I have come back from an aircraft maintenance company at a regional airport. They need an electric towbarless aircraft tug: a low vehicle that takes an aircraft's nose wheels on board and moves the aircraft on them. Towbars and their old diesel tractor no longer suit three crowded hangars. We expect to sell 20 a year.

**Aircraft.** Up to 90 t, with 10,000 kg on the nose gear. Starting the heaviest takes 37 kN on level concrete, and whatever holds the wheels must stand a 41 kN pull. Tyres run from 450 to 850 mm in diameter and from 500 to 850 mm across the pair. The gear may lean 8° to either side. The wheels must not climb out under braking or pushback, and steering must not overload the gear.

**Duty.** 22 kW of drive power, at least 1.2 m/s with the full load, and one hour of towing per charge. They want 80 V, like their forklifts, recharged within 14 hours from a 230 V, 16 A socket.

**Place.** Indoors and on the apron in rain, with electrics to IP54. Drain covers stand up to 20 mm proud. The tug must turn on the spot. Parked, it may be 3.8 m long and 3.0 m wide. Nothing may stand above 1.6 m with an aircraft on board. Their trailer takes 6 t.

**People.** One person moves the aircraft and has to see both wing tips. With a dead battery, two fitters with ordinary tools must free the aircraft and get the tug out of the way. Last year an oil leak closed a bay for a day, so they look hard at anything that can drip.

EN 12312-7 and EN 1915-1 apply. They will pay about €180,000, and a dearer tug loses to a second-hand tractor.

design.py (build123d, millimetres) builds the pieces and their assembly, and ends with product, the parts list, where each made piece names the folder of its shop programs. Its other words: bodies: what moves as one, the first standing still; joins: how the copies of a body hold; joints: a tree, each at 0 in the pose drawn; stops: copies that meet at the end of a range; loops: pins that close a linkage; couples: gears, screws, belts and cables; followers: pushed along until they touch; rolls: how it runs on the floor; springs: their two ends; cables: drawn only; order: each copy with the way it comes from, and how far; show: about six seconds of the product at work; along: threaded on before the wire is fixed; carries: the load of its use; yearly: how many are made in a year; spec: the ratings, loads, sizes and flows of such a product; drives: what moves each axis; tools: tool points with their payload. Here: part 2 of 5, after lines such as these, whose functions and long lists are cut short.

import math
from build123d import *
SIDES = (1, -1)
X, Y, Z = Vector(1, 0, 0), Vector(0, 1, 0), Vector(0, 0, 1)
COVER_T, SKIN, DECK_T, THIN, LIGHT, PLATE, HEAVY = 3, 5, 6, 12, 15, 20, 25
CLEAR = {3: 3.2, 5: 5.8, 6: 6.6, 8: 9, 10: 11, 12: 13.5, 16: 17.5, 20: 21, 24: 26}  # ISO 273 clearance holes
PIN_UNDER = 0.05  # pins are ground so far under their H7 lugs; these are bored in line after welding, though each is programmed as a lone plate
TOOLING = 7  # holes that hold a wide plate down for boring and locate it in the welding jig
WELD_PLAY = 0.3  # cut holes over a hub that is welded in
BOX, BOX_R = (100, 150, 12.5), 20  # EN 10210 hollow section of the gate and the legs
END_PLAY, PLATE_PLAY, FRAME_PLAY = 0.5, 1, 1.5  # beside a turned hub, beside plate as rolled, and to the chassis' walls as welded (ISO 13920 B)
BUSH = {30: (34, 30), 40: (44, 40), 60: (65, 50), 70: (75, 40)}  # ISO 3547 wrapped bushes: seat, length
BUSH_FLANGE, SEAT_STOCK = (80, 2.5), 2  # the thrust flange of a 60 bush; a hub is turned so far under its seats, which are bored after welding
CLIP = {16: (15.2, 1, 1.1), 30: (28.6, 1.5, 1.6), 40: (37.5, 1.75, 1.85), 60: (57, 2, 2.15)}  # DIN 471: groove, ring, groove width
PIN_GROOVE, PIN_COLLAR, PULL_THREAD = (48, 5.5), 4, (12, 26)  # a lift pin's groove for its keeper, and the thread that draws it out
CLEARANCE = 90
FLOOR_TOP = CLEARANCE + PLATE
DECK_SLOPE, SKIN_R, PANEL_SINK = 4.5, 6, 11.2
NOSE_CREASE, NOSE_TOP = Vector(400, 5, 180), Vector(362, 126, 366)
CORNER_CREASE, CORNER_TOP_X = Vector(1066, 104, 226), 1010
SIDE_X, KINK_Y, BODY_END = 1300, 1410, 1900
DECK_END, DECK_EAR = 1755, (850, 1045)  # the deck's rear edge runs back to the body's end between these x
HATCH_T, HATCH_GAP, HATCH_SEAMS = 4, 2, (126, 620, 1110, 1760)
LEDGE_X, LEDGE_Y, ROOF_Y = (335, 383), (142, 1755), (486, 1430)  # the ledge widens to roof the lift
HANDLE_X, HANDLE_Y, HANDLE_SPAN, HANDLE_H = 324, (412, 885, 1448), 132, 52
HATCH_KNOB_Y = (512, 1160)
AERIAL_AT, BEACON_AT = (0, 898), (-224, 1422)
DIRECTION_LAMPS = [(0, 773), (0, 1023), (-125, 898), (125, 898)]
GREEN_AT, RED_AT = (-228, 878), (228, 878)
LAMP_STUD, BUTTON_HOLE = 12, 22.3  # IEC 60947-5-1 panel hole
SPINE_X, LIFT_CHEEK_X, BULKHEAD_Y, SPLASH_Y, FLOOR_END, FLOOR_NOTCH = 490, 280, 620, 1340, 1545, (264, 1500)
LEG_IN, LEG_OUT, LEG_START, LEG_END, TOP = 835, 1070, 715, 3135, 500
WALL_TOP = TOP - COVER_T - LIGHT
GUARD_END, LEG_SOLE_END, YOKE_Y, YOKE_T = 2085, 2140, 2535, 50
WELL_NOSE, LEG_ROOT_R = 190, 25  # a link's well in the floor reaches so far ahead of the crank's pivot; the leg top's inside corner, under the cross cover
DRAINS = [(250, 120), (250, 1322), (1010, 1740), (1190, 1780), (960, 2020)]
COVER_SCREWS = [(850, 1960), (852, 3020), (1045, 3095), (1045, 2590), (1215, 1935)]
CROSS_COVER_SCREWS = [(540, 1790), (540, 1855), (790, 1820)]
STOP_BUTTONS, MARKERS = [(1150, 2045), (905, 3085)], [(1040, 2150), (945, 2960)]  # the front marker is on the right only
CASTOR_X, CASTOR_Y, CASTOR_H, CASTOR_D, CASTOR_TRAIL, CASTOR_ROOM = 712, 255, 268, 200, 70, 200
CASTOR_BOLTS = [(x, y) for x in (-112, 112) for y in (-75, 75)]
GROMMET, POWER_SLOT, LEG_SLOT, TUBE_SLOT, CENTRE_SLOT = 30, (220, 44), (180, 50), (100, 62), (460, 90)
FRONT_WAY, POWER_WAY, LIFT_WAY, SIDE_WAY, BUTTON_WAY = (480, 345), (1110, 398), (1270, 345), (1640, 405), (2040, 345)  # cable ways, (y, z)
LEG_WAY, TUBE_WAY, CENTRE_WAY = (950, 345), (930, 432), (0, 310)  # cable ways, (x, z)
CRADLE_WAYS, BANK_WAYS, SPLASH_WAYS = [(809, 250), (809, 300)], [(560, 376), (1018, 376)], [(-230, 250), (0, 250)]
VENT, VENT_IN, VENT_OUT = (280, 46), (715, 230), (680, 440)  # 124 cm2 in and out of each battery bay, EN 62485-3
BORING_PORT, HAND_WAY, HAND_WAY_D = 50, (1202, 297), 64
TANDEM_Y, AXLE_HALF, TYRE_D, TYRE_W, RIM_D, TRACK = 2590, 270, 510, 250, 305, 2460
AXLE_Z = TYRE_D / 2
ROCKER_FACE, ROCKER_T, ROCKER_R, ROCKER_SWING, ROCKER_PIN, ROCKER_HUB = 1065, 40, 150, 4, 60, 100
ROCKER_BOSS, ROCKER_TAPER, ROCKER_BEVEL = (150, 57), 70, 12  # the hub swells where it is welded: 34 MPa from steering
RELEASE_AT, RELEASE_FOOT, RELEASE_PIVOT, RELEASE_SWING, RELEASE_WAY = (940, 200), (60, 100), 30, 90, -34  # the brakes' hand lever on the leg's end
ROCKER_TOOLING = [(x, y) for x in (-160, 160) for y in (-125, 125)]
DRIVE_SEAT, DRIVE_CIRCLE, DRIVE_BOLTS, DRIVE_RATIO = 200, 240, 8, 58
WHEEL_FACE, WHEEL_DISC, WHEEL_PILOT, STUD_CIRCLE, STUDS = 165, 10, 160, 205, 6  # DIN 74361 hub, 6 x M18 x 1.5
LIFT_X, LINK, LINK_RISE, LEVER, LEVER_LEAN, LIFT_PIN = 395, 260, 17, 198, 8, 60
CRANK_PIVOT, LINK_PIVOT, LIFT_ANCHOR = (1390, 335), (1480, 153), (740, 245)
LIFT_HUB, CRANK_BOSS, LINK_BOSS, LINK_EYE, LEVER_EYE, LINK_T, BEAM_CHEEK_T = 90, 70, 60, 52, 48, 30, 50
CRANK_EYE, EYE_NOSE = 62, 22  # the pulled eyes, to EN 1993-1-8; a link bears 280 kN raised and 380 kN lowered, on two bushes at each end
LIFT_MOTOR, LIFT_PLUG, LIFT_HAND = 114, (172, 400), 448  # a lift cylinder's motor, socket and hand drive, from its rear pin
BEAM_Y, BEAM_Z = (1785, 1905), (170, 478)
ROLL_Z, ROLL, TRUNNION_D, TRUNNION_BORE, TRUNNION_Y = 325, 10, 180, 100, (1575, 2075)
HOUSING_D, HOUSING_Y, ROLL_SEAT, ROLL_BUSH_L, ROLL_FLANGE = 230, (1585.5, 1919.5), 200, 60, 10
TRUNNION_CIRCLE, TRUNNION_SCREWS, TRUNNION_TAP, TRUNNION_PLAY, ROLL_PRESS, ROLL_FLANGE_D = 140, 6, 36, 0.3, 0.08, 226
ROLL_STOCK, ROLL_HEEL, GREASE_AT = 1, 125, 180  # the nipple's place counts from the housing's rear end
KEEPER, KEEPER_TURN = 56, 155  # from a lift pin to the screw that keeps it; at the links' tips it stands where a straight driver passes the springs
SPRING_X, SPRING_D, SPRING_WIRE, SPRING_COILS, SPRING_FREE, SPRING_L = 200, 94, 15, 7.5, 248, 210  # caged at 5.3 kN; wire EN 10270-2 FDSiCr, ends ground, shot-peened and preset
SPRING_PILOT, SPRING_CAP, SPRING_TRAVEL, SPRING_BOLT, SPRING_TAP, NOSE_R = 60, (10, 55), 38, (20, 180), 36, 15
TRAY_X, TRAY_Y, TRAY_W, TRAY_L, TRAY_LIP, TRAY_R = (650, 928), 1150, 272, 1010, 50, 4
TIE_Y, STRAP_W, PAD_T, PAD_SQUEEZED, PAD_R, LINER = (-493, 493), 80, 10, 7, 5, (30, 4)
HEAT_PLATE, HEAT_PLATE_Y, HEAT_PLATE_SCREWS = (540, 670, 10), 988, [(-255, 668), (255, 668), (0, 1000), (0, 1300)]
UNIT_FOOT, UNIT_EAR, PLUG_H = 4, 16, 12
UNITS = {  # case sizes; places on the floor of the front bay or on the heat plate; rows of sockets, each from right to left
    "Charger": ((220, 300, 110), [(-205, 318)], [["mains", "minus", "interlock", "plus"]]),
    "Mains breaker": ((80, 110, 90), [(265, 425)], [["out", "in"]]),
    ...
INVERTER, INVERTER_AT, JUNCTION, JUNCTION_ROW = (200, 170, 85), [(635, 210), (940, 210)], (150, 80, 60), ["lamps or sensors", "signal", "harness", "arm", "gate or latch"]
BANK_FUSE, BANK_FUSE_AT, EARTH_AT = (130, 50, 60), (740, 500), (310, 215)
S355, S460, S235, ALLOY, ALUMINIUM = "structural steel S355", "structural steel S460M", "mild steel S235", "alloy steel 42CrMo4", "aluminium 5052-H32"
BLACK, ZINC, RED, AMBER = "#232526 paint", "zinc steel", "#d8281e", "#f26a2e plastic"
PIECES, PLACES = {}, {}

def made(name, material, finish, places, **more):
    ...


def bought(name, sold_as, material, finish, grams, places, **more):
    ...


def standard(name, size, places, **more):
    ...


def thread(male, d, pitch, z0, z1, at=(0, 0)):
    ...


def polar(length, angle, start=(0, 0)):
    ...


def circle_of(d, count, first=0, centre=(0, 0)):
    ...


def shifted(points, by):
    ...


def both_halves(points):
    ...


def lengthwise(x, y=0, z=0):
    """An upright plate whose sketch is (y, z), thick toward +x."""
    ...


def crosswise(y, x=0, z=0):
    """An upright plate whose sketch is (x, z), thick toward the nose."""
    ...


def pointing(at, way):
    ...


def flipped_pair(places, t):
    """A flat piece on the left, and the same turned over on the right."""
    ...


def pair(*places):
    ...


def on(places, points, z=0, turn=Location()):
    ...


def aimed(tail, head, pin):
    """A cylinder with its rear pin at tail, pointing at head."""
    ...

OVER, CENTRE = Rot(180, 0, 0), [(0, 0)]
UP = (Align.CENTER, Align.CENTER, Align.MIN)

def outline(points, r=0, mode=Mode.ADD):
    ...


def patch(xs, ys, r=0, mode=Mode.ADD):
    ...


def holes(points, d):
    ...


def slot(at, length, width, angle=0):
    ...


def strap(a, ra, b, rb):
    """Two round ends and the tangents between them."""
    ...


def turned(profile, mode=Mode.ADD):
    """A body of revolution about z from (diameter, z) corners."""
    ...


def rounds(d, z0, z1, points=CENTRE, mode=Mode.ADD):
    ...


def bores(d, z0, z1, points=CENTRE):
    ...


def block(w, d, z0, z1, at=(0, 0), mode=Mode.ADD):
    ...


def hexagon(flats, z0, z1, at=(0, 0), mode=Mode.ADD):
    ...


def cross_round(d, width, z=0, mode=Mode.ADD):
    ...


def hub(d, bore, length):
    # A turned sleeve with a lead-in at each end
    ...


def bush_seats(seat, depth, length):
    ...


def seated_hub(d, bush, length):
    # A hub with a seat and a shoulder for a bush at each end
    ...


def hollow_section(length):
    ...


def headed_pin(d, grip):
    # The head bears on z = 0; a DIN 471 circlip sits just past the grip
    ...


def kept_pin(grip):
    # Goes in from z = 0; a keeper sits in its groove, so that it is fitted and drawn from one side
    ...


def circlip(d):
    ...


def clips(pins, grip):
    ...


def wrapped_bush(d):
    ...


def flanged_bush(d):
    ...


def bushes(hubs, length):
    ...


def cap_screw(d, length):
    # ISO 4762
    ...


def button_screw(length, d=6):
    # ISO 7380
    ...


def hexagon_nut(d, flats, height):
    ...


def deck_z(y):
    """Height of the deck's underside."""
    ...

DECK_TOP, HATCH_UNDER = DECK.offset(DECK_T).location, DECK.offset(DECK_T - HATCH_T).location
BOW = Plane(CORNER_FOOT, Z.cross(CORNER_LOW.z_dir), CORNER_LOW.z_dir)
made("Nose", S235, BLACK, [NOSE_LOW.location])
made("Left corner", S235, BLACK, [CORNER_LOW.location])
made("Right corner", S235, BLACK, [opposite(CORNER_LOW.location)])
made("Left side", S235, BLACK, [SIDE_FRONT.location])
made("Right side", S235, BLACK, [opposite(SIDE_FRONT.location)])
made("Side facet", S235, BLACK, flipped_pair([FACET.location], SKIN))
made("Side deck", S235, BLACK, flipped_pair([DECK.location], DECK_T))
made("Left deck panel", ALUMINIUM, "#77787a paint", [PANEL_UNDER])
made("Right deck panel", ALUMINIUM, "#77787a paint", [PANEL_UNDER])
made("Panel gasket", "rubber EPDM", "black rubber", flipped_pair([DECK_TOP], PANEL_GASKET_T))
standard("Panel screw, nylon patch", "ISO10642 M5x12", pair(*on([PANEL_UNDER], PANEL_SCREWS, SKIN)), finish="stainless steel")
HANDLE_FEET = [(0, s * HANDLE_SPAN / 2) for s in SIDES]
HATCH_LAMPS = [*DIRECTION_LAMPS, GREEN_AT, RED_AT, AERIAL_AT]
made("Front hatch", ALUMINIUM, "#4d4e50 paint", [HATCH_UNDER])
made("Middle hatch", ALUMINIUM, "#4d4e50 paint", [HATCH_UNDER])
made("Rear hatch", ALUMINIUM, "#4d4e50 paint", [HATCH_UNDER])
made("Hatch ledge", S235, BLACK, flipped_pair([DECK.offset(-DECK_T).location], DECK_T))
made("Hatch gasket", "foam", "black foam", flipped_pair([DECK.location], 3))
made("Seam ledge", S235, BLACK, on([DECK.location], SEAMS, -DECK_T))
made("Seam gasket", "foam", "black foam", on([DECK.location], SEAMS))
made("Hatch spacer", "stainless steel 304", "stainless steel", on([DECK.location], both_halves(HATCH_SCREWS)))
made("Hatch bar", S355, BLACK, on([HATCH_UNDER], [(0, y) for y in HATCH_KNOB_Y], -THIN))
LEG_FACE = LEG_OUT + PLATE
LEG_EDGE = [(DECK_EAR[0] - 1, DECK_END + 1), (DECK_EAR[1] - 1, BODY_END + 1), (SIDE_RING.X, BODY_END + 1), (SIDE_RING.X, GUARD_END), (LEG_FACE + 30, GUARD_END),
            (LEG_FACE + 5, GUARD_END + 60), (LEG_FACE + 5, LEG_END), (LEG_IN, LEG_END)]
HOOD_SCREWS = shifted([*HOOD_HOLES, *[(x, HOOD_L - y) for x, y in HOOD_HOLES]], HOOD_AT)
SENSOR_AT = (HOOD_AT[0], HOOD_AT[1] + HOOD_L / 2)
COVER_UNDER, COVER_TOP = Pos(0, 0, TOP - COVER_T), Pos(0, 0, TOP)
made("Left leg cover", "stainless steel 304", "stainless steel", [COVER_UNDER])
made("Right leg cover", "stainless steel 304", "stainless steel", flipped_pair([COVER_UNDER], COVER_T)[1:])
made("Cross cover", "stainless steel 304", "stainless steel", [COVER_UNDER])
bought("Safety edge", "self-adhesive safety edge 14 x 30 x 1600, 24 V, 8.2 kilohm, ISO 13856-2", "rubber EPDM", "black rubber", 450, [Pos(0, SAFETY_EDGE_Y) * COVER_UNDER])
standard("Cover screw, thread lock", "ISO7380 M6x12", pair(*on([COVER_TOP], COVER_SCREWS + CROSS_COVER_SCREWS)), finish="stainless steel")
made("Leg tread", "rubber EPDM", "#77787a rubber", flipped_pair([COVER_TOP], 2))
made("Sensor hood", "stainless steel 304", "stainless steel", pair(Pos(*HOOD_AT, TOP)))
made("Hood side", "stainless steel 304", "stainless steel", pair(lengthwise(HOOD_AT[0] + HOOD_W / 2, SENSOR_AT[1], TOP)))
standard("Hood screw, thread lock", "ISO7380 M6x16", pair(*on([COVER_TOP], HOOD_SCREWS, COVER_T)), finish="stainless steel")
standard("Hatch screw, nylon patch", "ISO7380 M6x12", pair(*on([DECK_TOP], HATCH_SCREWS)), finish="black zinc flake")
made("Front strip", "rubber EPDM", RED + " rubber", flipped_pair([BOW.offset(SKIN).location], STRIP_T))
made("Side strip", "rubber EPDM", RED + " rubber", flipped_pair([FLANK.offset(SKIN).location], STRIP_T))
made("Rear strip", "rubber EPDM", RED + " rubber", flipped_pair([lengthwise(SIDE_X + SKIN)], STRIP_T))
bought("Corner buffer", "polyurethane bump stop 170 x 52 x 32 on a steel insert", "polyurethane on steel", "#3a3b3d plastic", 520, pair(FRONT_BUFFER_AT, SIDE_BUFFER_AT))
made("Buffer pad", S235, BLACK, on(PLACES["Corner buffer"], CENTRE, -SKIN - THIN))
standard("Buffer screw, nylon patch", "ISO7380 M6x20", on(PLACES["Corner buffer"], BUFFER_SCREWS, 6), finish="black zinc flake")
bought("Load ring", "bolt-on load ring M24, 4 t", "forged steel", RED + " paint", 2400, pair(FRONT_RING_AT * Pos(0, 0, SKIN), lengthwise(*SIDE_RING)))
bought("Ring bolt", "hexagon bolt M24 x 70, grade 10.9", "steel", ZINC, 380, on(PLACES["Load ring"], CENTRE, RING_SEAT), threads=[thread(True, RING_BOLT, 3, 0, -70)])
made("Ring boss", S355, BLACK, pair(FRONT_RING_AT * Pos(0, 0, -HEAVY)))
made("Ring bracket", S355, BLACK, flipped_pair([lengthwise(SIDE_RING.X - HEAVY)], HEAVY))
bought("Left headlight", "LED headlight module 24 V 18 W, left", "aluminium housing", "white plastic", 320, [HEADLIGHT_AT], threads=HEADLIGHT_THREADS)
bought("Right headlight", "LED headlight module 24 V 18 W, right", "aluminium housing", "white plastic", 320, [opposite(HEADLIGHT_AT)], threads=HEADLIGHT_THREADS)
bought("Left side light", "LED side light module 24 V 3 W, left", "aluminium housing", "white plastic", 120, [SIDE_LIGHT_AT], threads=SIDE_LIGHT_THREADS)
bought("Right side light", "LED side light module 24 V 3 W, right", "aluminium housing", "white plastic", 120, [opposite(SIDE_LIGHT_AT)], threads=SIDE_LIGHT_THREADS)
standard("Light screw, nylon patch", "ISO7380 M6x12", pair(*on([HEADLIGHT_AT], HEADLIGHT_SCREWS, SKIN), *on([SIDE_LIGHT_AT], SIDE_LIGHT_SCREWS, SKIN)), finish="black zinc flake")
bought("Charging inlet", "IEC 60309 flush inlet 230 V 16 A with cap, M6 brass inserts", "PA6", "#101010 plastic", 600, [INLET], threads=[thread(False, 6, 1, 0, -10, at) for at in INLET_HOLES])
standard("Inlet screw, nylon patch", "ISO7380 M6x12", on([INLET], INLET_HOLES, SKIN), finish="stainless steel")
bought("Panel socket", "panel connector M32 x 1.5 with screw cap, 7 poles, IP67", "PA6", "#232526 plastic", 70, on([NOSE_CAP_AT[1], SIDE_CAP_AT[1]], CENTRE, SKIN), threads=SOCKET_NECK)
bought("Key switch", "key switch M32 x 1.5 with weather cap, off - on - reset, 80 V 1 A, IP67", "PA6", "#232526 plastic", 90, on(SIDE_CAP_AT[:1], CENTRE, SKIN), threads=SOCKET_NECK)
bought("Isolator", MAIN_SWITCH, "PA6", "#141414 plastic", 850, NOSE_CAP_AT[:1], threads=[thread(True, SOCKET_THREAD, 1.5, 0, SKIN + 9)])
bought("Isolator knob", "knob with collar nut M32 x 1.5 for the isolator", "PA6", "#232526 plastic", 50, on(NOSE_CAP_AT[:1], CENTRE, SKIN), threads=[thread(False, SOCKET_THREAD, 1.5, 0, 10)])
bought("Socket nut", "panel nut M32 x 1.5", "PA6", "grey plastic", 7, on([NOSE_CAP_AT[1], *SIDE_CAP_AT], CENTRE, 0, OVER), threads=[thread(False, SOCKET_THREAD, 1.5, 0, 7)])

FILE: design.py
def make_bow_handle():
    with BuildPart() as piece:
        half = HANDLE_SPAN / 2
        with BuildLine(Plane.YZ) as bow:
            FilletPolyline((-half, 0), (-half, HANDLE_H - 9), (half, HANDLE_H - 9), (half, 0), radius=24)
        with BuildSketch():
            with Locations((0, -half)):
                RectangleRounded(24, 18, 7)
        sweep(path=bow.wire())
        rounds(30, 0, 14, HANDLE_FEET)
        bores(6, 0, 12, HANDLE_FEET)
    return piece.part


def make_handle_screw():
    return button_screw(12)


def make_star_knob():
    # DIN 6336
    with BuildPart() as piece:
        turned([(0, -22), (11, -22), (12, -21.5), (12, 0), (26, 0), (22, 22), (50, 30), (50, 40), (42, 44), (0, 44)])
        bores(16, 20, 44, circle_of(58, 6))
    return piece.part


def make_hatch_knob():
    return make_star_knob()


bought("Bow handle", "polyamide bow handle, 132 centres, M6 inserts", "PA6", "#141414 plastic", 110, on([DECK_TOP], [(s * HANDLE_X, y) for y in HANDLE_Y for s in SIDES]),
       threads=[thread(False, 6, 1, 0, 12, at) for at in HANDLE_FEET])
standard("Handle screw, nylon patch", "ISO7380 M6x12", on(PLACES["Bow handle"], HANDLE_FEET, -HATCH_T, OVER), finish="stainless steel")
STAR_KNOB = ("star knob DIN 6336, 50 mm, M12 x 22 stud", "PA6 on a steel stud", "#141414 plastic", 75)
bought("Hatch knob", *STAR_KNOB, on([DECK_TOP], [(0, y) for y in HATCH_KNOB_Y]), threads=[thread(True, 12, 1.75, 0, -22)])

STUD_L = 14
STUD = [thread(True, LAMP_STUD, 1.75, 0, -STUD_L)]


def oval(length, width, z0, z1, edge, stud=True):
    with BuildPart() as piece:
        with BuildSketch(Plane.XY.offset(z0)):
            SlotOverall(length, width, rotation=90)
        extrude(amount=z1 - z0)
        fillet(piece.edges().group_by(Axis.Z)[-1], edge)
        if stud:
            rounds(LAMP_STUD, -STUD_L, 0)
    return piece.part


def make_direction_lamp_base():
    return oval(76, 48, 0, 12, 3)


def make_direction_lamp_lens():
    return oval(56, 36, 12, 28, 10, stud=False)


def make_green_lamp():
    return oval(100, 36, 0, 36, 12)


def make_red_lamp():
    return make_green_lamp()


def make_marker_lamp():
    return oval(136, 36, 0, 18, 8)


def make_stop_lamp():
    return oval(140, 40, 0, 40, 8)


def make_aerial():
    with BuildPart() as piece:
        turned([(0, -STUD_L), (LAMP_STUD, -STUD_L), (LAMP_STUD, 0), (26, 0), (24, 10), (13, 22), (9, 122), (6, 126), (0, 126)])
    return piece.part


def make_beacon_base():
    with BuildPart() as piece:
        turned([(0, -STUD_L), (LAMP_STUD, -STUD_L), (LAMP_STUD, 0), (170, 0), (170, 10), (146, 24), (0, 24)])
    return piece.part


def make_beacon_lens():
    with BuildPart() as piece:
        turned([(0, 24), (130, 24), (118, 72), (0, 72)])
        fillet(piece.edges().group_by(Axis.Z)[-1], 10)
    return piece.part


def make_wheel_sensor():
    # Looks across the cradle through the hood's open side
    with BuildPart() as piece:
        turned([(0, -STUD_L), (LAMP_STUD, -STUD_L), (LAMP_STUD, 0), (0, 0)])
        block(62, 62, 0, 50)
        turned([(0, 50), (58, 50), (50, 84), (44, 87), (0, 87)])
    return piece.part


def make_lamp_nut():
    return hexagon_nut(LAMP_STUD, 18, 6)


def make_marker_nut():
    return make_lamp_nut()


def make_sensor_nut():
    return make_lamp_nut()


def make_stop_button_body():
    with BuildPart() as piece:
        turned([(0, -45), (20, -45), (20, -14), (22, -14), (22, 0), (34, 0), (32, 16), (0, 16)])
    return piece.part


def make_stop_button_head():
    with BuildPart() as piece:
        turned([(0, 16), (26, 16), (30, 38), (60, 44), (60, 52), (44, 58), (0, 60)])
    return piece.part


def make_stop_button_nut():
    return hexagon_nut(22, 29, 6)


DIRECTION_LAMP, BEACON = "amber LED direction lamp 24 V 1 W, M12 stud", "amber LED beacon with warning sounder 24 V 12 W, M12 stud"
STOP_BUTTON = "emergency stop button 22 mm, 60 mm head, twist release, 2 NC"
bought("Direction lamp base", DIRECTION_LAMP, "PA6", "#141414 plastic", 40, on([DECK_TOP], DIRECTION_LAMPS), threads=STUD)
bought("Direction lamp lens", DIRECTION_LAMP, "PC", AMBER, 20, PLACES["Direction lamp base"])
bought("Green lamp", "green LED position lamp 24 V 2 W, M12 stud", "PC", "#45d6a0 plastic", 90, on([DECK_TOP], [GREEN_AT]), threads=STUD)
bought("Red lamp", "red LED position lamp 24 V 2 W, M12 stud", "PC", "#f03a28 plastic", 90, on([DECK_TOP], [RED_AT]), threads=STUD)
bought("Aerial", "rubber whip aerial 2.4 GHz, M12 stud", "TPE on brass", "#141414 plastic", 50, on([DECK_TOP], [AERIAL_AT]), threads=STUD)
bought("Beacon base", BEACON, "PA6", "#141414 plastic", 380, on([DECK_TOP], [BEACON_AT]), threads=STUD)
bought("Beacon lens", BEACON, "PC", "#ee4f28 plastic", 220, PLACES["Beacon base"])
standard("Lamp nut", "ISO4035 M12", on([HATCH_UNDER], [*HATCH_LAMPS, BEACON_AT], 0, OVER))
bought("Marker lamp", "amber LED marker lamp 24 V 1 W, M12 stud", "PC", AMBER, 90, pair(*on([COVER_TOP], MARKERS))[1:], threads=STUD)
standard("Marker nut", "ISO4035 M12", on(PLACES["Marker lamp"], CENTRE, -COVER_T, OVER))
bought("Wheel sensor", "2D laser scanner 24 V 4 W, CAN, IP67, M12 stud", "aluminium and PC", "#141414 plastic", 250, pair(Pos(*SENSOR_AT, TOP)), threads=STUD)
standard("Sensor nut", "ISO4035 M12", on(PLACES["Wheel sensor"], CENTRE, -COVER_T, OVER))
bought("Stop button body", STOP_BUTTON, "PA6", "#141414 plastic", 45, pair(*on([COVER_TOP], STOP_BUTTONS)), threads=[thread(True, 22, 1.5, 0, -14)])
bought("Stop button head", STOP_BUTTON, "PA6", RED + " plastic", 30, PLACES["Stop button body"])
bought("Stop button nut", "panel nut M22 x 1.5", "PA6", "grey plastic", 4, on(PLACES["Stop button body"], CENTRE, -COVER_T, OVER), threads=[thread(False, 22, 1.5, 0, 6)])

# ---- Chassis: one weldment under the skin

def unit_holes(size):
    """A case's screw holes: one in each ear, or two in a long one."""
    rows = (12 - size[1] / 2, size[1] / 2 - 12) if size[1] > 150 else (0,)
    return [(s * (size[0] + UNIT_EAR) / 2, y) for s in SIDES for y in rows]


SPINE_OUT, BULKHEAD_BACK, REAR_WALL = SPINE_X + PLATE, BULKHEAD_Y + PLATE, BODY_END - PLATE
CASTOR_WEB_X, TUBE_OUT = CASTOR_X + CASTOR_ROOM + 8, LEG_IN + PLATE + BOX[1]
LIFT_TOOLING, LEG_TOOLING = [(y, z) for y in (860, 1290) for z in (160, 300)], circle_of(200, 3, 90, (TANDEM_Y, AXLE_Z))
WALL_STEP = [(DECK_END, WALL_TOP), (DECK_END, deck_z(DECK_END))]
LIFT_AXES, LEDGE_DROP = [LIFT_ANCHOR, CRANK_PIVOT, LINK_PIVOT], DECK_T / math.cos(math.radians(DECK_SLOPE))
UNIT_HOLES = [hole for size, places, _ in UNITS.values() for at in places for hole in shifted(unit_holes(size), at)]


def bow_y(x):
    """The inside of the lower front face."""
    return NOSE_CREASE.Y + (x - NOSE_CREASE.X) * BOW.x_dir.Y / BOW.x_dir.X


def make_floor():
    with BuildPart() as piece:
        with BuildSketch():
            inner, outer, back = CASTOR_X - CASTOR_ROOM, CASTOR_X + CASTOR_ROOM, CASTOR_Y + CASTOR_ROOM
            link_way = CRANK_PIVOT[0]
            outline(both_halves([(NOSE_CREASE.X, NOSE_CREASE.Y), (inner, bow_y(inner)), (inner, back), (outer, back), (outer, bow_y(outer)), (CORNER_CREASE.X, CORNER_CREASE.Y),
                                 (SIDE_X, KINK_Y), (SIDE_X, BODY_END), (LEG_FACE, BODY_END), (LEG_FACE, LEG_SOLE_END), (LEG_IN, LEG_SOLE_END), (LEG_IN, BODY_END),
                                 (SPINE_X, BODY_END), (SPINE_X, link_way), (LIFT_CHEEK_X + PLATE, link_way), (LIFT_CHEEK_X + PLATE, FLOOR_END), (FLOOR_NOTCH[0], FLOOR_END), FLOOR_NOTCH]), 10)
            for s in SIDES:  # the floor is pulled round the links' wells, so their ends are half circles
                slot((s * LIFT_X, link_way), 2 * WELL_NOSE, SPINE_X - LIFT_CHEEK_X - PLATE, 90)
            holes(both_halves([(x, TRAY_Y + y) for x in TRAY_X for y in TIE_Y]), 8)
            holes([EARTH_AT, *[at for at in UNIT_HOLES if at[1] < BULKHEAD_Y]], 6)
            holes(HEAT_PLATE_SCREWS, 8)
            holes(both_halves(DRAINS), 24)
        extrude(amount=PLATE)
    return piece.part


def make_spine_wall():
    # From the nose to the rear bulkhead; the outer cheek of the lift
    with BuildPart() as piece:
        with BuildSketch():
            front, brow = bow_y(SPINE_OUT) + 0.5, NOSE_TOP.Y + 18
            outline([(front, FLOOR_TOP), (REAR_WALL, FLOOR_TOP), (REAR_WALL, WALL_TOP), *WALL_STEP, (brow, deck_z(brow)), (front, NOSE_CREASE.Z + 6)])
            holes(LIFT_AXES, LIFT_PIN)
            holes(LIFT_TOOLING, TOOLING)
            slot(FRONT_WAY, *POWER_SLOT)
            slot(POWER_WAY, *POWER_SLOT)
        extrude(amount=PLATE)
    return piece.part


def make_lift_cheek():
    with BuildPart() as piece:
        with BuildSketch():
            roof = [(y, deck_z(y) - LEDGE_DROP) for y in (ROOF_Y[1] - 5, BULKHEAD_BACK)]
            outline([(BULKHEAD_BACK, FLOOR_TOP), (FLOOR_END, FLOOR_TOP), (FLOOR_END, 220), (LINK_PIVOT[0], CRANK_PIVOT[1] + CRANK_BOSS), *roof])
            holes(LIFT_AXES, LIFT_PIN)
            holes(LIFT_TOOLING, TOOLING)
            holes(shifted(LIFT_AXES, (0, KEEPER)), 8)
            holes([HAND_WAY], HAND_WAY_D)
            holes([LIFT_WAY], GROMMET)
            slot(POWER_WAY, *POWER_SLOT)
        extrude(amount=PLATE)
    return piece.part


def make_cylinder_rest():
    # Leads a lift cylinder's eye up to its bores and stops it there
    with BuildPart() as piece:
        with BuildSketch():
            stop, seat = (c - LEVER_EYE - END_PLAY for c in LIFT_ANCHOR)
            outline([(BULKHEAD_BACK, FLOOR_TOP), (LIFT_ANCHOR[0] + 130, FLOOR_TOP), (LIFT_ANCHOR[0] + 15, seat), (stop, seat), (stop, LIFT_ANCHOR[1] + 15), (BULKHEAD_BACK, LIFT_ANCHOR[1] + 15)])
        extrude(amount=THIN)
    return piece.part


def make_splash_wall():
    # Shuts the electrics off from the lift's open well, and ties the two cheeks
    with BuildPart() as piece:
        with BuildSketch():
            patch((-LIFT_CHEEK_X, LIFT_CHEEK_X), (FLOOR_TOP, deck_z(SPLASH_Y) - LEDGE_DROP))
            holes(SPLASH_WAYS, GROMMET)
        extrude(amount=DECK_T)
    return piece.part


def make_centre_bulkhead():
    with BuildPart() as piece:
        with BuildSketch():
            patch((-SPINE_X, SPINE_X), (FLOOR_TOP, deck_z(BULKHEAD_Y) - LEDGE_DROP))
            slot(CENTRE_WAY, *CENTRE_SLOT)
        extrude(amount=PLATE)
    return piece.part


def make_front_bulkhead():
    with BuildPart() as piece:
        with BuildSketch():
            patch((SPINE_OUT, LEG_FACE), (FLOOR_TOP, deck_z(BULKHEAD_Y)))
            slot(VENT_IN, *VENT)
            holes(BANK_WAYS, GROMMET)
        extrude(amount=PLATE)
    return piece.part


def make_rear_bulkhead():
    # Also the heat plate of the traction inverters
    with BuildPart() as piece:
        with BuildSketch():
            patch((SPINE_X, LEG_OUT), (FLOOR_TOP, WALL_TOP))
            slot(LEG_WAY, *LEG_SLOT)
            slot(TUBE_WAY, *TUBE_SLOT)
            slot(VENT_OUT, *VENT)
            holes(CRADLE_WAYS, GROMMET)
            holes([p for at in INVERTER_AT for p in shifted(unit_holes(INVERTER), at)], 6)
        extrude(amount=PLATE)
    return piece.part


def make_wheel_guard():
    # Closes the body ahead of the front tyre
    with BuildPart() as piece:
        with BuildSketch():
            patch((LEG_FACE, SIDE_X), (FLOOR_TOP, deck_z(BODY_END - THIN)))
            slot((SIDE_X - 28, deck_z(BODY_END) - 28), 30, 20, 90)  # vents the body's highest corner
        extrude(amount=THIN)
    return piece.part


def make_leg_outer_wall():
    with BuildPart() as piece:
        with BuildSketch():
            outline([(LEG_START, FLOOR_TOP), (LEG_END, FLOOR_TOP), (LEG_END, WALL_TOP), (BODY_END, WALL_TOP), (BODY_END, deck_z(BODY_END)), (LEG_START, deck_z(LEG_START))])
            for s in SIDES:
                slot((TANDEM_Y + s * AXLE_HALF, FLOOR_TOP), 630, 290, 90)  # the drives rise into these
            holes([(TANDEM_Y, AXLE_Z)], ROCKER_PIN)
            holes(LEG_TOOLING, TOOLING)
            holes([BUTTON_WAY, SIDE_WAY], GROMMET)
            holes(LIFT_AXES[1:], BORING_PORT)  # the bar that bores the lift's holes in line passes here, before the skin goes on
            slot((LEG_START, LIFT_ANCHOR[1]), 2 * (LIFT_ANCHOR[0] - LEG_START) + BORING_PORT, BORING_PORT)
        extrude(amount=PLATE)
    return piece.part


def make_leg_inner_wall():
    with BuildPart() as piece:
        with BuildSketch():
            patch((BODY_END, LEG_END), (FLOOR_TOP, WALL_TOP))
            holes([(TANDEM_Y, AXLE_Z)], ROCKER_PIN)
            holes(LEG_TOOLING, TOOLING)
        extrude(amount=PLATE)
    return piece.part


def make_leg_end():
    with BuildPart() as piece:
        with BuildSketch():
            patch((LEG_IN + PLATE, LEG_OUT), (FLOOR_TOP, WALL_TOP))
            holes(shifted(unit_holes(RELEASE_FOOT), RELEASE_AT), 6)
            holes(shifted([RELEASE_AT], (0, RELEASE_WAY)), 26)
        extrude(amount=PLATE)
    return piece.part


def make_rocker_stop():
    with BuildPart() as piece:
        with BuildSketch():
            low = AXLE_Z + polar(AXLE_HALF, ROCKER_SWING)[1] + ROCKER_R
            patch((TUBE_OUT, LEG_OUT), (low, WALL_TOP))
        extrude(amount=PLATE)
    return piece.part


# The wheels stand 385 outside the inner wall; the yoke takes their 28 kN m over the rocker, and the tube leads it to the bulkhead


def make_leg_tube():
    return hollow_section(YOKE_Y - BODY_END)


def make_leg_yoke():
    with BuildPart() as piece:
        with BuildSketch():
            low, neck = AXLE_Z + ROCKER_HUB / 2 + 10, AXLE_Z + ROCKER_R + 9
            outline([(LEG_IN + PLATE, low), (TUBE_OUT - 30, low + 12), (TUBE_OUT + 10, neck), (LEG_OUT, neck), (LEG_OUT, WALL_TOP), (LEG_IN + PLATE, WALL_TOP)])
            slot(TUBE_WAY, *TUBE_SLOT)
        extrude(amount=YOKE_T)
    return piece.part


def make_top_tie():
    # A strut between the legs, over the crossbeam; with the floor it keeps them from splaying
    with BuildPart() as piece:
        with BuildSketch():
            patch((-SPINE_X, SPINE_X), (DECK_END + 1, BODY_END))
        extrude(amount=LIGHT)
    return piece.part


def make_wall_splice():
    # Carries the leg's outer wall, which is as long as the gantry's table, on to the front bulkhead
    with BuildPart() as piece:
        with BuildSketch():
            outline([(BULKHEAD_BACK, FLOOR_TOP), (LEG_START, FLOOR_TOP), (LEG_START, deck_z(LEG_START)), (BULKHEAD_BACK, deck_z(BULKHEAD_BACK))])
        extrude(amount=PLATE)
    return piece.part


RING_GUSSET_X = SPINE_X - 40


def make_ring_gusset():
    # Ties a front load ring's boss to the floor
    with BuildPart() as piece:
        with BuildSketch():
            back = Plane(PLACES["Ring boss"][0])
            low, high = ((back.origin.Y - (Vector(RING_GUSSET_X + THIN, back.origin.Y, z) - back.origin).dot(back.z_dir) / back.z_dir.Y, z) for z in (back.origin.Z - 30, back.origin.Z + 30))
            outline([(low[0] - 30, FLOOR_TOP), (high[0] + 70, FLOOR_TOP), (high[0] + 30, high[1]), high, low])
        extrude(amount=THIN)
    return piece.part


def make_leg_top():
    with BuildPart() as piece:
        with BuildSketch():
            outline([*LEG_EDGE, (LEG_IN, BODY_END), (SPINE_X, BODY_END), (SPINE_X, DECK_END + 1)], 4)
            patch((LEG_IN - LEG_ROOT_R, LEG_IN), (BODY_END, BODY_END + LEG_ROOT_R))
            holes([(LEG_IN - LEG_ROOT_R, BODY_END + LEG_ROOT_R)], 2 * LEG_ROOT_R)
            holes(COVER_SCREWS + CROSS_COVER_SCREWS + HOOD_SCREWS, 6)
            holes([*STOP_BUTTONS, *MARKERS, SENSOR_AT], 44)
        extrude(amount=LIGHT)
    return piece.part


def make_castor_plate():
    with BuildPart() as piece:
        with BuildSketch():
            patch((SPINE_OUT, CASTOR_WEB_X + PLATE), (CASTOR_Y - 97, BULKHEAD_Y))
            holes(shifted(CASTOR_BOLTS, (CASTOR_X, CASTOR_Y)), 16)
            holes(shifted(unit_holes(BANK_FUSE), BANK_FUSE_AT), 6)
        extrude(amount=PLATE)
    return piece.part


def make_castor_web():
    with BuildPart() as piece:
        with BuildSketch():
            patch((CASTOR_Y - 97, BULKHEAD_Y), (FLOOR_TOP, CASTOR_H))
        extrude(amount=PLATE)
    return piece.part


made("Floor", S460, BLACK, [Pos(0, 0, CLEARANCE)])
made("Spine wall", S355, BLACK, flipped_pair([lengthwise(SPINE_X)], PLATE))
made("Lift cheek", S355, BLACK, flipped_pair([lengthwise(LIFT_CHEEK_X)], PLATE))
made("Cylinder rest", S355, BLACK, flipped_pair([lengthwise(LIFT_X + s * 76 - THIN / 2) for s in SIDES], THIN))
made("Splash wall", S235, BLACK, [crosswise(SPLASH_Y + DECK_T)])
made("Centre bulkhead", S355, BLACK, [crosswise(BULKHEAD_BACK)])
made("Front bulkhead", S355, BLACK, flipped_pair([crosswise(BULKHEAD_BACK)], PLATE))
made("Rear bulkhead", S460, BLACK, flipped_pair([crosswise(BODY_END)], PLATE))
made("Wheel guard", S355, BLACK, flipped_pair([crosswise(BODY_END)], THIN))
made("Leg outer wall", S355, BLACK, flipped_pair([lengthwise(LEG_OUT)], PLATE))
made("Leg inner wall", S460, "#c4c6c8 paint", flipped_pair([lengthwise(LEG_IN)], PLATE))
made("Leg end", S355, BLACK, flipped_pair([crosswise(LEG_END)], PLATE))
made("Rocker stop", S355, BLACK, flipped_pair([crosswise(TANDEM_Y - s * AXLE_HALF + PLATE / 2) for s in SIDES], PLATE))
made("Leg tube", S355, BLACK, pair(Plane((TUBE_OUT - BOX[1] / 2, (BODY_END + YOKE_Y) / 2, WALL_TOP - BOX[0] / 2), Z, Y).location))
made("Leg yoke", S355, BLACK, flipped_pair([crosswise(YOKE_Y + YOKE_T)], YOKE_T))
made("Top tie", S355, BLACK, [Pos(0, 0, WALL_TOP)])
made("Wall splice", S355, BLACK, PLACES["Leg outer wall"])
made("Ring gusset", S355, BLACK, flipped_pair([lengthwise(RING_GUSSET_X)], THIN))
made("Leg top", S460, BLACK, flipped_pair([Pos(0, 0, WALL_TOP)], LIGHT))
made("Castor plate", S355, BLACK, flipped_pair([Pos(0, 0, CASTOR_H)], PLATE))
made("Castor web", S355, BLACK, flipped_pair([lengthwise(CASTOR_WEB_X)], PLATE))

# ---- Castors

CASTOR_AXLE = Vector(0, -CASTOR_TRAIL, CASTOR_D / 2 - CASTOR_H)


def make_castor_top():
    # Top plate with the upper thrust race and the king pin
    with BuildPart() as piece:
        with BuildSketch():
            RectangleRounded(264, 196, 18)
            holes(CASTOR_BOLTS, CLEAR[16])
        extrude(amount=-14)
        turned([(0, -14), (180, -14), (180, -30), (50, -30), (50, -50.1), (70, -50.1), (70, -56), (0, -56)])
    return piece.part


def make_castor_fork():
    # Lower race, centre leg and the axle of the twin wheels
    with BuildPart() as piece:
        rounds(180, -64, -30)
        with BuildSketch(Plane.YZ):
            strap((0, -105), 62, (CASTOR_AXLE.Y, CASTOR_AXLE.Z), 36)
        extrude(amount=14, both=True)
        turned([(0, -30), (50.1, -30), (50.1, -50), (72, -50), (72, -57), (0, -57)], Mode.SUBTRACT)
        with Locations(pointing(CASTOR_AXLE, X)):
            Cylinder(17.5, 160)
            rounds(50, 80, 85)
            rounds(50, -85, -80)
    return piece.part


def make_castor_wheel():
    with BuildPart() as piece:
        turned([(35.1, 0), (CASTOR_D, 0), (CASTOR_D, 65), (160, 65), (150, 48), (80, 48), (70, 65), (35.1, 65)])
        fillet(piece.edges().filter_by(GeomType.CIRCLE).sort_by(SortBy.RADIUS)[-2:], 8)
    return piece.part


def make_castor_bolt():
    return cap_screw(16, 35)


CASTOR = "twin-wheel swivel castor 200 x 65 polyurethane, 2500 kg, sealed thrust bearing"
CASTORS = [Pos(s * CASTOR_X, CASTOR_Y, CASTOR_H) for s in SIDES]
bought("Castor top", CASTOR, "steel", BLACK, 9500, CASTORS)
bought("Castor fork", CASTOR, "steel", BLACK, 11000, CASTORS)
bought("Castor wheel", CASTOR, "polyurethane on cast iron", "#3a3b3d rubber", 7000, [at * pointing(CASTOR_AXLE + X * s * 14.5, X * s) for at in CASTORS for s in SIDES])
standard("Castor bolt, thread lock", "ISO4762 M16x35", on(CASTORS, CASTOR_BOLTS, -14, OVER))

# ---- Tandems: rockers, wheel drives and wheels

HUB_SET_BACK = FRAME_PLAY + BUSH_FLANGE[1]
ROCKER_HUB_L, ROCKER_GRIP = LEG_OUT - LEG_IN - PLATE - 2 * HUB_SET_BACK, LEG_FACE - LEG_IN
DRIVE_HOLES, WHEEL_STUDS = circle_of(DRIVE_CIRCLE, DRIVE_BOLTS, 180 / DRIVE_BOLTS), circle_of(STUD_CIRCLE, STUDS)
DRIVES = pair(*[lengthwise(ROCKER_FACE, TANDEM_Y - s * AXLE_HALF, AXLE_Z) for s in SIDES])


def make_rocker():
    # Shares the load between two wheels
    with BuildPart() as piece:
        with BuildSketch():
            SlotCenterToCenter(2 * AXLE_HALF, 2 * ROCKER_R)
            holes(CENTRE, ROCKER_BOSS[0] + WELD_PLAY)
            holes(ROCKER_TOOLING, TOOLING)
            for s in SIDES:
                holes([(s * AXLE_HALF, 0)], DRIVE_SEAT)
                holes(shifted(DRIVE_HOLES, (s * AXLE_HALF, 0)), CLEAR[16])
        extrude(amount=ROCKER_T)
    return piece.part


def make_rocker_hub():
    # Its bevel takes the outer weld
    with BuildPart() as piece:
        (boss, boss_l), bore, end = ROCKER_BOSS, BUSH[ROCKER_PIN][0] - SEAT_STOCK, ROCKER_HUB_L
        turned([(bore, 0), (boss - 2 * ROCKER_BEVEL, 0), (boss, ROCKER_BEVEL), (boss, boss_l), (ROCKER_HUB, boss_l + ROCKER_TAPER), (ROCKER_HUB, end - 1), (ROCKER_HUB - 2, end), (bore, end)])
        bush_seats(*BUSH[ROCKER_PIN], end)
    return piece.part


def make_rocker_bush():
    return flanged_bush(ROCKER_PIN)


def make_rocker_pin():
    return headed_pin(ROCKER_PIN, ROCKER_GRIP)


def make_rocker_circlip():
    return circlip(ROCKER_PIN)


def bush_of(d):
    return f"wrapped composite bush {d} x {BUSH[d][0]} x {BUSH[d][1]}", "steel strip with bronze and PTFE lining", "bronze", {30: 45, 40: 80, 60: 185, 70: 172}[d]


def flanged_bush_of(d):
    sold_as, material, finish, grams = bush_of(d)
    return f"{sold_as} with flange {BUSH_FLANGE[0]} x {BUSH_FLANGE[1]}", material, finish, grams + 30


def clip_of(d):
    return f"shaft circlip DIN 471 {d} x {CLIP[d][1]}", "spring steel", "blackened spring steel", {16: 0.7, 30: 3.3, 40: 6, 60: 13}[d]


made("Rocker", S355, BLACK, pair(lengthwise(ROCKER_FACE - ROCKER_T, TANDEM_Y, AXLE_Z)))
made("Rocker hub", S355, BLACK, pair(pointing((LEG_OUT - HUB_SET_BACK, TANDEM_Y, AXLE_Z), -X)))
bought("Rocker bush", *flanged_bush_of(ROCKER_PIN), bushes("Rocker hub", ROCKER_HUB_L))
made("Rocker pin", ALLOY, ZINC, pair(pointing((LEG_FACE, TANDEM_Y, AXLE_Z), -X)))
bought("Rocker circlip", *clip_of(ROCKER_PIN), clips("Rocker pin", ROCKER_GRIP), flexible=True)

def make_reducer_case():
    # Spigot, flange and hollow spindle
    with BuildPart() as piece:
        turned([(32, -HEAVY), (DRIVE_SEAT - 2, -HEAVY), (DRIVE_SEAT - 0.1, 1 - HEAVY), (DRIVE_SEAT - 0.1, 0), (272, 0), (272, 24), (210, 24), (210, 56), (130, 56), (130, 70),
                (100, 70), (100, 140), (32, 140)])
        bores(16, 0, 24, DRIVE_HOLES)
    return piece.part


def make_reducer_hub():
    # The turning ring gear, with the wheel's pilot and studs
    with BuildPart() as piece:
        turned([(160, 57), (236, 57), (236, WHEEL_FACE), (WHEEL_PILOT, WHEEL_FACE), (WHEEL_PILOT, 196), (WHEEL_PILOT - 14, 203), (40, 203), (36, 208), (0, 208),
                (0, 181), (32, 181), (32, 141), (150, 141), (150, 70), (160, 70)])
        rounds(18, WHEEL_FACE, WHEEL_FACE + 34, WHEEL_STUDS)
    return piece.part


def make_hub_bearing():
    return hub(150, 100, 32)


def make_hub_seal():
    return hub(160, 130, 12)


def make_traction_motor_stator():
    with BuildPart() as piece:
        turned([(32, -HEAVY), (196, -HEAVY), (196, -122), (180, -130), (32, -130), (32, -120), (127, -120), (127, -35), (32, -35)])
    return piece.part


def make_traction_motor_rotor():
    # Its shaft is the reducer's sun shaft
    with BuildPart() as piece:
        turned([(0, -192), (25, -192), (25, -130), (31.9, -130), (31.9, -119), (125, -119), (125, -36), (31.9, -36), (31.9, 180), (0, 180)])
    return piece.part


def make_traction_brake():
    with BuildPart() as piece:
        turned([(25.2, -130), (148, -130), (148, -180), (140, -185), (25.2, -185)])
        block(12, 28, -170, -160, (0, -82))  # release arm
    return piece.part


def make_traction_encoder():
    with BuildPart() as piece:
        turned([(25.2, -185), (58, -185), (58, -202), (0, -202), (0, -193), (25.2, -193)])
    return piece.part


RIM_MIDDLE = TRACK / 2 - ROCKER_FACE
RIM_EDGE = TYRE_W / 2 - 12


def make_wheel_rim():
    with BuildPart() as piece:
        disc, inside = WHEEL_FACE - RIM_MIDDLE, RIM_D - 12
        turned([(WHEEL_PILOT + 1, disc), (inside, disc), (inside, -RIM_EDGE - 6), (RIM_D + 25, -RIM_EDGE - 6), (RIM_D + 25, -RIM_EDGE), (RIM_D, -RIM_EDGE), (RIM_D, RIM_EDGE),
                (RIM_D + 25, RIM_EDGE), (RIM_D + 25, RIM_EDGE + 7), (RIM_D + 8, RIM_EDGE + 9), (inside, RIM_EDGE), (inside - 6, disc + 36), (inside - 26, disc + 30),
                (inside - 40, disc + WHEEL_DISC), (WHEEL_PILOT + 1, disc + WHEEL_DISC)])
        bores(19, disc, disc + WHEEL_DISC, WHEEL_STUDS)
    return piece.part


def make_tyre():
    with BuildPart() as piece:
        half, lugs = TYRE_W / 2, 20
        wall = [(RIM_D, RIM_EDGE), (RIM_D + 28, RIM_EDGE), (RIM_D + 60, half), (TYRE_D - 80, half), (TYRE_D - 26, half - 8), (TYRE_D - 6, half - 26), (TYRE_D, half - 60)]
        turned([*wall, *[(d, -z) for d, z in reversed(wall)]])
        for s in SIDES:  # staggered shoulder grooves
            with PolarLocations(TYRE_D / 2, lugs, s * 90 / lugs):
                with Locations(Pos(0, 0, s * (half / 2 + 14)) * Rot(15, 0, 0)):
                    Box(40, 22, half + 10, mode=Mode.SUBTRACT)
    return piece.part


def make_wheel_nut():
    with BuildPart() as piece:
        rounds(36, 0, 5)
        hexagon(27, 5, 20)
        bores(18, 0, 20)
    return piece.part


def make_drive_bolt():
    return cap_screw(16, 60)


def make_release_bracket():
    with BuildPart() as piece:
        w, d = RELEASE_FOOT
        with BuildSketch():
            RectangleRounded(w + 2 * UNIT_EAR, d, 5)
            holes(unit_holes(RELEASE_FOOT), CLEAR[6])
        extrude(amount=UNIT_FOOT)
        block(w - 12, d, 0, RELEASE_PIVOT + 22)
        block(16.4, d, RELEASE_PIVOT - 12, RELEASE_PIVOT + 22, (0, d / 2 - 12), Mode.SUBTRACT)
        with Locations(pointing((0, 0, RELEASE_PIVOT), X)):
            Cylinder(6, w - 12)
    return piece.part


def make_release_lever():
    # Pulled down, it opens both brakes of its side, so that a dead tug can be towed, and its switch bars driving
    with BuildPart() as piece:
        with BuildSketch(Plane.YZ):
            Circle(11.8)
            patch((0, 250), (-12, 12), 4)
            holes(CENTRE, 12.1)
        extrude(amount=8, both=True)
    return piece.part


def make_release_screw():
    return button_screw(16)


DRIVE = "wheel drive: planetary reducer 58:1, PM motor 80 V 5.5 kW 3200 rpm, brake 32 N m, encoder"
WHEEL = "solid industrial wheel 510 x 250 on a 12 inch rim, 5000 kg"
bought("Reducer case", DRIVE, "ductile iron", BLACK, 27000, DRIVES, threads=[thread(False, 16, 2, 0, 24, at) for at in DRIVE_HOLES])
bought("Reducer hub", DRIVE, "steel", "#3a3b3d paint", 28000, DRIVES, threads=[thread(True, 18, 1.5, WHEEL_FACE + 4, WHEEL_FACE + 34, at) for at in WHEEL_STUDS])
bought("Hub bearing", DRIVE, "bearing steel", "steel", 1900, [at * Pos(0, 0, z) for at in DRIVES for z in (70, 108)])
bought("Hub seal", DRIVE, "rubber NBR", "black rubber", 120, on(DRIVES, CENTRE, 57.5))
bought("Traction motor stator", DRIVE, "steel and copper", "#5a6e82 paint", 13000, DRIVES)
bought("Traction motor rotor", DRIVE, "steel", "steel", 8500, DRIVES)
bought("Traction brake", DRIVE, "steel", "blackened steel", 5200, DRIVES)
bought("Traction encoder", DRIVE, "aluminium", "aluminium", 150, DRIVES)
standard("Drive bolt, thread lock", "ISO4762 M16x60", on(DRIVES, DRIVE_HOLES, -ROCKER_T, OVER), finish=ZINC)
bought("Wheel rim", WHEEL, "steel", "#d9dadc paint", 16000, on(DRIVES, CENTRE, RIM_MIDDLE))
bought("Tyre", WHEEL, "rubber", "#2e2f30 rubber", 36000, PLACES["Wheel rim"])
bought("Wheel nut", "wheel nut M18 x 1.5 with collar, DIN 74361", "steel", ZINC, 75, on(DRIVES, WHEEL_STUDS, WHEEL_FACE + WHEEL_DISC), threads=[thread(False, 18, 1.5, 0, 20)])
BRAKE_RELEASE = "over-centre hand lever for two Bowden cables, with its own catch and a safety switch, 2 NC, IP67"
bought("Release bracket", BRAKE_RELEASE, "steel", ZINC, 700, pair(Plane((RELEASE_AT[0], LEG_END, RELEASE_AT[1]), -X, Y).location))
bought("Release lever", BRAKE_RELEASE, "steel", RED + " paint", 450, on(PLACES["Release bracket"], CENTRE, RELEASE_PIVOT))
standard("Release screw, thread lock", "ISO7380 M6x16", on(PLACES["Release bracket"], unit_holes(RELEASE_FOOT), UNIT_FOOT), finish="stainless steel")

# ---- Lift: a parallelogram on each side carries the crossbeam

LINK_END, LEVER_END = polar(LINK, LINK_RISE), polar(LEVER, -90 - LEVER_LEAN)
CRANK_TIP, LINK_TIP = shifted([CRANK_PIVOT, LINK_PIVOT], LINK_END)
LEVER_TIP, = shifted([CRANK_PIVOT], LEVER_END)
LIFT_HUB_X = LIFT_CHEEK_X + PLATE + HUB_SET_BACK
LIFT_HUB_L, PIVOT_GRIP = SPINE_X - HUB_SET_BACK - LIFT_HUB_X, SPINE_OUT - LIFT_CHEEK_X
LINK_GRIP = 2 * (BEAM_CHEEK_T + PLATE_PLAY + LINK_T)
BEAM_HALF = LIFT_X - BEAM_CHEEK_T
SHELF_TOP = BEAM_Z[0] + LIGHT
SPRING_Y, SPRING_TOP = TRUNNION_Y[0] - HEAVY / 2, SHELF_TOP + SPRING_L
PLUNGER_TOP, GUIDE_L = SPRING_TOP + SPRING_CAP[0], SPRING_L - SPRING_CAP[1] - SPRING_TRAVEL
HOUSING_L = HOUSING_Y[1] - HOUSING_Y[0]
ROLL_SEATS = [(0, ROLL_BUSH_L + 1), (HOUSING_L - ROLL_BUSH_L - 1, HOUSING_L)]
TRUNNION_HOLES = circle_of(TRUNNION_CIRCLE, TRUNNION_SCREWS)
LEVER_HOLES = TRUNNION_HOLES[::3]  # the other screws hold the stop's cylinder as well
FLANGE_HOLES = [at for at in TRUNNION_HOLES if at not in LEVER_HOLES]


def make_crank_plate():
    with BuildPart() as piece:
        with BuildSketch():
            strap((0, 0), CRANK_BOSS, LINK_END, CRANK_EYE)
            strap((0, 0), LINK_BOSS, LEVER_END, LEVER_EYE)
            strap(LINK_END, CRANK_EYE, polar(EYE_NOSE + 6, LINK_RISE, LINK_END), CRANK_EYE - 6)
            holes(CENTRE, LIFT_HUB + WELD_PLAY)
            holes([LINK_END, LEVER_END], LIFT_PIN)
            holes([polar(KEEPER, KEEPER_TURN, LINK_END), polar(LEVER - KEEPER, -90 - LEVER_LEAN)], 8)
            holes([polar(90, LINK_RISE), polar(170, LINK_RISE), polar(100, -90 - LEVER_LEAN)], TOOLING)
        extrude(amount=LINK_T)
    return piece.part


def make_link_plate():
    with BuildPart() as piece:
        with BuildSketch():
            strap((0, 0), LINK_BOSS, (LINK, 0), LINK_EYE)
            holes(CENTRE, LIFT_HUB + WELD_PLAY)
            holes([(LINK, 0)], LIFT_PIN)
            holes([polar(KEEPER, KEEPER_TURN - LINK_RISE, (LINK, 0))], 8)
        extrude(amount=LINK_T)
    return piece.part


def make_lift_hub():
    return seated_hub(LIFT_HUB, BUSH[LIFT_PIN], LIFT_HUB_L)


def make_lift_bush():
    return flanged_bush(LIFT_PIN)


def make_beam_bush():
    return wrapped_bush(LIFT_PIN)


def make_pivot_pin():
    return kept_pin(PIVOT_GRIP)


def make_link_pin():
    return kept_pin(LINK_GRIP)


def make_pin_keeper():
    with BuildPart() as piece:
        with BuildSketch():
            outline(both_halves([(34, 6), (34, 30), (14, KEEPER + 12)]), 3)
            holes(CENTRE, PIN_GROOVE[0] + 0.6)
            holes([(0, KEEPER)], CLEAR[8])
        extrude(amount=SKIN)
    return piece.part


def make_load_sensor_pin():
    # The two read the lower links' forces, and so weigh the nose load
    with BuildPart() as piece:
        shank = LIFT_PIN - PIN_UNDER
        turned([(0, -28), (36, -28), (36, -SKIN), (70, -SKIN), (70, 0), (shank, 0), (shank, PIVOT_GRIP - 3), (shank - 6, PIVOT_GRIP), (0, PIVOT_GRIP)])
        block(28, 40, -SKIN, 0, (0, KEEPER - 8))
        bores(CLEAR[8], -SKIN, 0, [(0, KEEPER)])
    return piece.part


def make_keeper_screw():
    return button_screw(20, 8)


def make_lift_cylinder():
    # Rear eye, gearbox, screw tube and braked motor; a socket wrench on the cross shaft at the motor's tail lifts the brake and winds it by hand
    with BuildPart() as piece:
        motor = (LIFT_MOTOR, 0)
        cross_round(2 * LEVER_EYE, LIFT_HUB_L)
        chamfer(piece.edges().filter_by(GeomType.CIRCLE), 6)
        block(2 * LEVER_EYE - 6, 110, 0, 40)
        with BuildSketch(Plane.XY.offset(40)):
            strap((0, 0), 64, motor, 54)
        extrude(amount=72)
        rounds(120, 112, 430)
        rounds(104, 112, 330, [motor])
        rounds(90, 330, LIFT_HAND - 20, [motor])
        block(44, 90, LIFT_HAND - 20, LIFT_HAND + 20, motor)
        with BuildSketch(Plane.XZ):
            with Locations((LIFT_MOTOR, LIFT_HAND)):
                RegularPolygon(19 / 2, 6, major_radius=False)
        extrude(amount=65, both=True)
        block(32, 28, LIFT_PLUG[1] - 50, LIFT_PLUG[1], (LIFT_PLUG[0] - 2, 0))  # keyed M23 socket
        bores(70.2, 150, 430)
        cross_round(LIFT_PIN, LIFT_HUB_L, mode=Mode.SUBTRACT)
    return piece.part


def make_lift_cylinder_rod():
    # Its pin lies at the origin
    with BuildPart() as piece:
        cross_round(2 * LEVER_EYE, 2 * BEAM_CHEEK_T)
        chamfer(piece.edges().filter_by(GeomType.CIRCLE), 2)
        rounds(70, -360, -66)
        block(74, 80, -66, 0)
        cross_round(LIFT_PIN, 2 * BEAM_CHEEK_T, mode=Mode.SUBTRACT)
    return piece.part


def rod_end(tail, head, pin):
    return aimed(tail, head, pin) * Pos(0, 0, (head - tail).length)


LINK_PLATES = (LIFT_X - LINK_GRIP / 2, LIFT_X + LINK_GRIP / 2 - LINK_T)
LIFT_ENDS = [(Vector(s * LIFT_X, *LIFT_ANCHOR), Vector(s * LIFT_X, *LEVER_TIP)) for s in SIDES]
LIFT_CYLINDER = "electric cylinder 80 V 3 kW, roller screw, 140 kN, 15 mm/s, stroke 120, brake holding 175 kN, hand drive, encoder and end switches"
LINK_PINS = ((CRANK_TIP, KEEPER_TURN), (LEVER_TIP, 90 - LEVER_LEAN), (LINK_TIP, KEEPER_TURN))
made("Crank plate", S355, ZINC, flipped_pair([lengthwise(x, *CRANK_PIVOT) for x in LINK_PLATES], LINK_T))
made("Link plate", S355, ZINC, flipped_pair([lengthwise(x, *LINK_PIVOT) * Rot(0, 0, LINK_RISE) for x in LINK_PLATES], LINK_T))
made("Lift hub", S355, ZINC, pair(*[lengthwise(LIFT_HUB_X, *at) for at in (CRANK_PIVOT, LINK_PIVOT)]))
bought("Lift bush", *flanged_bush_of(LIFT_PIN), bushes("Lift hub", LIFT_HUB_L))
made("Pivot pin", ALLOY, ZINC, pair(*[lengthwise(LIFT_CHEEK_X, *at) for at in (CRANK_PIVOT, LIFT_ANCHOR)]))
bought("Load sensor pin", "load measuring pin 60 mm, 500 kN, 24 V, CAN", "stainless steel", "stainless steel", 4200, pair(lengthwise(LIFT_CHEEK_X, *LINK_PIVOT)))
made("Link pin", ALLOY, ZINC, pair(*[lengthwise(LINK_PLATES[0], *at) * Rot(0, 0, turn - 90) for at, turn in LINK_PINS]))
made("Pin keeper", S355, ZINC, on(PLACES["Link pin"] + PLACES["Pivot pin"], CENTRE, -SKIN))
standard("Keeper screw, thread lock", "ISO7380 M8x20", on(PLACES["Link pin"] + PLACES["Pivot pin"] + PLACES["Load sensor pin"], [(0, KEEPER)], -SKIN, OVER), finish=ZINC)
bought("Lift cylinder", LIFT_CYLINDER, "steel", "#5a6e82 paint", 52000, [aimed(*ends, X) for ends in LIFT_ENDS])
bought("Lift cylinder rod", LIFT_CYLINDER, "steel", "chrome", 12000, [rod_end(*ends, X) for ends in LIFT_ENDS])


def make_beam_cheek():
    # Two are welded face to face at each end of the beam, each with its bush
    with BuildPart() as piece:
        with BuildSketch():
            nose = (CRANK_TIP[0] - EYE_NOSE, CRANK_TIP[1])
            strap(nose, CRANK_EYE, LINK_TIP, LINK_EYE + 3)
            outline([polar(CRANK_EYE, 92, nose), nose, LINK_TIP, polar(LINK_EYE + 3, -95, LINK_TIP), (BEAM_Y[0], BEAM_Z[0]), (BEAM_Y[1], BEAM_Z[0]), (BEAM_Y[1], BEAM_Z[1]), (BEAM_Y[0], BEAM_Z[1])])
            holes([CRANK_TIP, LINK_TIP], BUSH[LIFT_PIN][0])
            holes(circle_of(180, 3, 180, (BEAM_Y[0], ROLL_Z)), TOOLING)
        extrude(amount=BEAM_CHEEK_T)
    return piece.part


def make_beam_web():
    with BuildPart() as piece:
        with BuildSketch():
            patch((-BEAM_HALF, BEAM_HALF), (SHELF_TOP, BEAM_Z[1] - LIGHT))
            holes([(0, ROLL_Z)], HOUSING_D + WELD_PLAY)
            holes(both_halves([(BEAM_HALF - 60, SHELF_TOP + 40)]), 24)  # vents for plating
        extrude(amount=PLATE)
    return piece.part


def make_beam_top():
    with BuildPart() as piece:
        with BuildSketch():
            patch((-BEAM_HALF, BEAM_HALF), BEAM_Y)
        extrude(amount=LIGHT)
    return piece.part


def make_beam_shelf():
    # The crossbeam's bottom flange; its tongue seats the springs and stops the roll
    with BuildPart() as piece:
        with BuildSketch():
            reach = SPRING_X + 50
            outline(both_halves([(reach, SPRING_Y - 50), (reach + 40, BEAM_Y[0]), (BEAM_HALF, BEAM_Y[0]), (BEAM_HALF, BEAM_Y[1])]))
            holes(both_halves([(SPRING_X, SPRING_Y)]), 34)  # the spring bolts' heads pass here
        extrude(amount=LIGHT)
    return piece.part


def make_shelf_gusset():
    # Hangs the shelf's tongue on the roll housing
    with BuildPart() as piece:
        with BuildSketch():
            patch((HOUSING_Y[0] + 4.5, BEAM_Y[0]), (SHELF_TOP, ROLL_Z + 10))
        extrude(amount=LIGHT)
    return piece.part


def make_roll_housing():
    # Its two seats are ground in line after welding
    with BuildPart() as piece:
        add(hub(HOUSING_D, ROLL_SEAT - ROLL_STOCK, HOUSING_L))
        for start, end in ROLL_SEATS:
            bores(ROLL_SEAT, start, end)
        with Locations(pointing((0, HOUSING_D / 2, GREASE_AT), -Y)):
            Cylinder(4, HEAVY, align=UP, mode=Mode.SUBTRACT)
    return piece.part


def make_grease_nipple():
    # Fills the room between the two roll bushes
    with BuildPart() as piece:
        turned([(0, -8), (8, -8), (8, 0), (5, 0), (5, 6), (6.5, 8), (4, 10), (0, 10)])
        hexagon(9, 0, 3)
    return piece.part


def make_roll_bush():
    # Flanged; pressed into the housing
    with BuildPart() as piece:
        seat = ROLL_SEAT + ROLL_PRESS
        turned([(TRUNNION_D + 2, -ROLL_FLANGE), (ROLL_FLANGE_D - 2, -ROLL_FLANGE), (ROLL_FLANGE_D, 1 - ROLL_FLANGE), (ROLL_FLANGE_D, 0), (seat, 0), (seat, ROLL_BUSH_L - 1), (seat - 2, ROLL_BUSH_L),
                (TRUNNION_D + 2, ROLL_BUSH_L), (TRUNNION_D, ROLL_BUSH_L - 1), (TRUNNION_D, 1 - ROLL_FLANGE)])
    return piece.part


def make_roll_lever():
    # Retains the trunnion, stands with its two noses on the spring caps and meets the shelf at full roll
    with BuildPart() as piece:
        with BuildSketch():
            drop = (ROLL_Z - SHELF_TOP - polar(ROLL_HEEL, ROLL)[1]) / math.cos(math.radians(ROLL))
            nose = PLUNGER_TOP + NOSE_R - ROLL_Z
            outline(both_halves([(ROLL_HEEL, -drop), (ROLL_HEEL, nose - 30), (ROLL_HEEL + 20, nose - 10), (SPRING_X, nose - 10), polar(NOSE_R, 75, (SPRING_X, nose)), (ROLL_HEEL, nose + 32)]))
            with Locations(*both_halves([(SPRING_X, nose)])):
                Circle(NOSE_R)
            holes(CENTRE, TRUNNION_BORE)
            holes(TRUNNION_HOLES, CLEAR[16])
        extrude(amount=HEAVY)
    return piece.part


def make_roll_lever_screw():
    return cap_screw(16, 50)
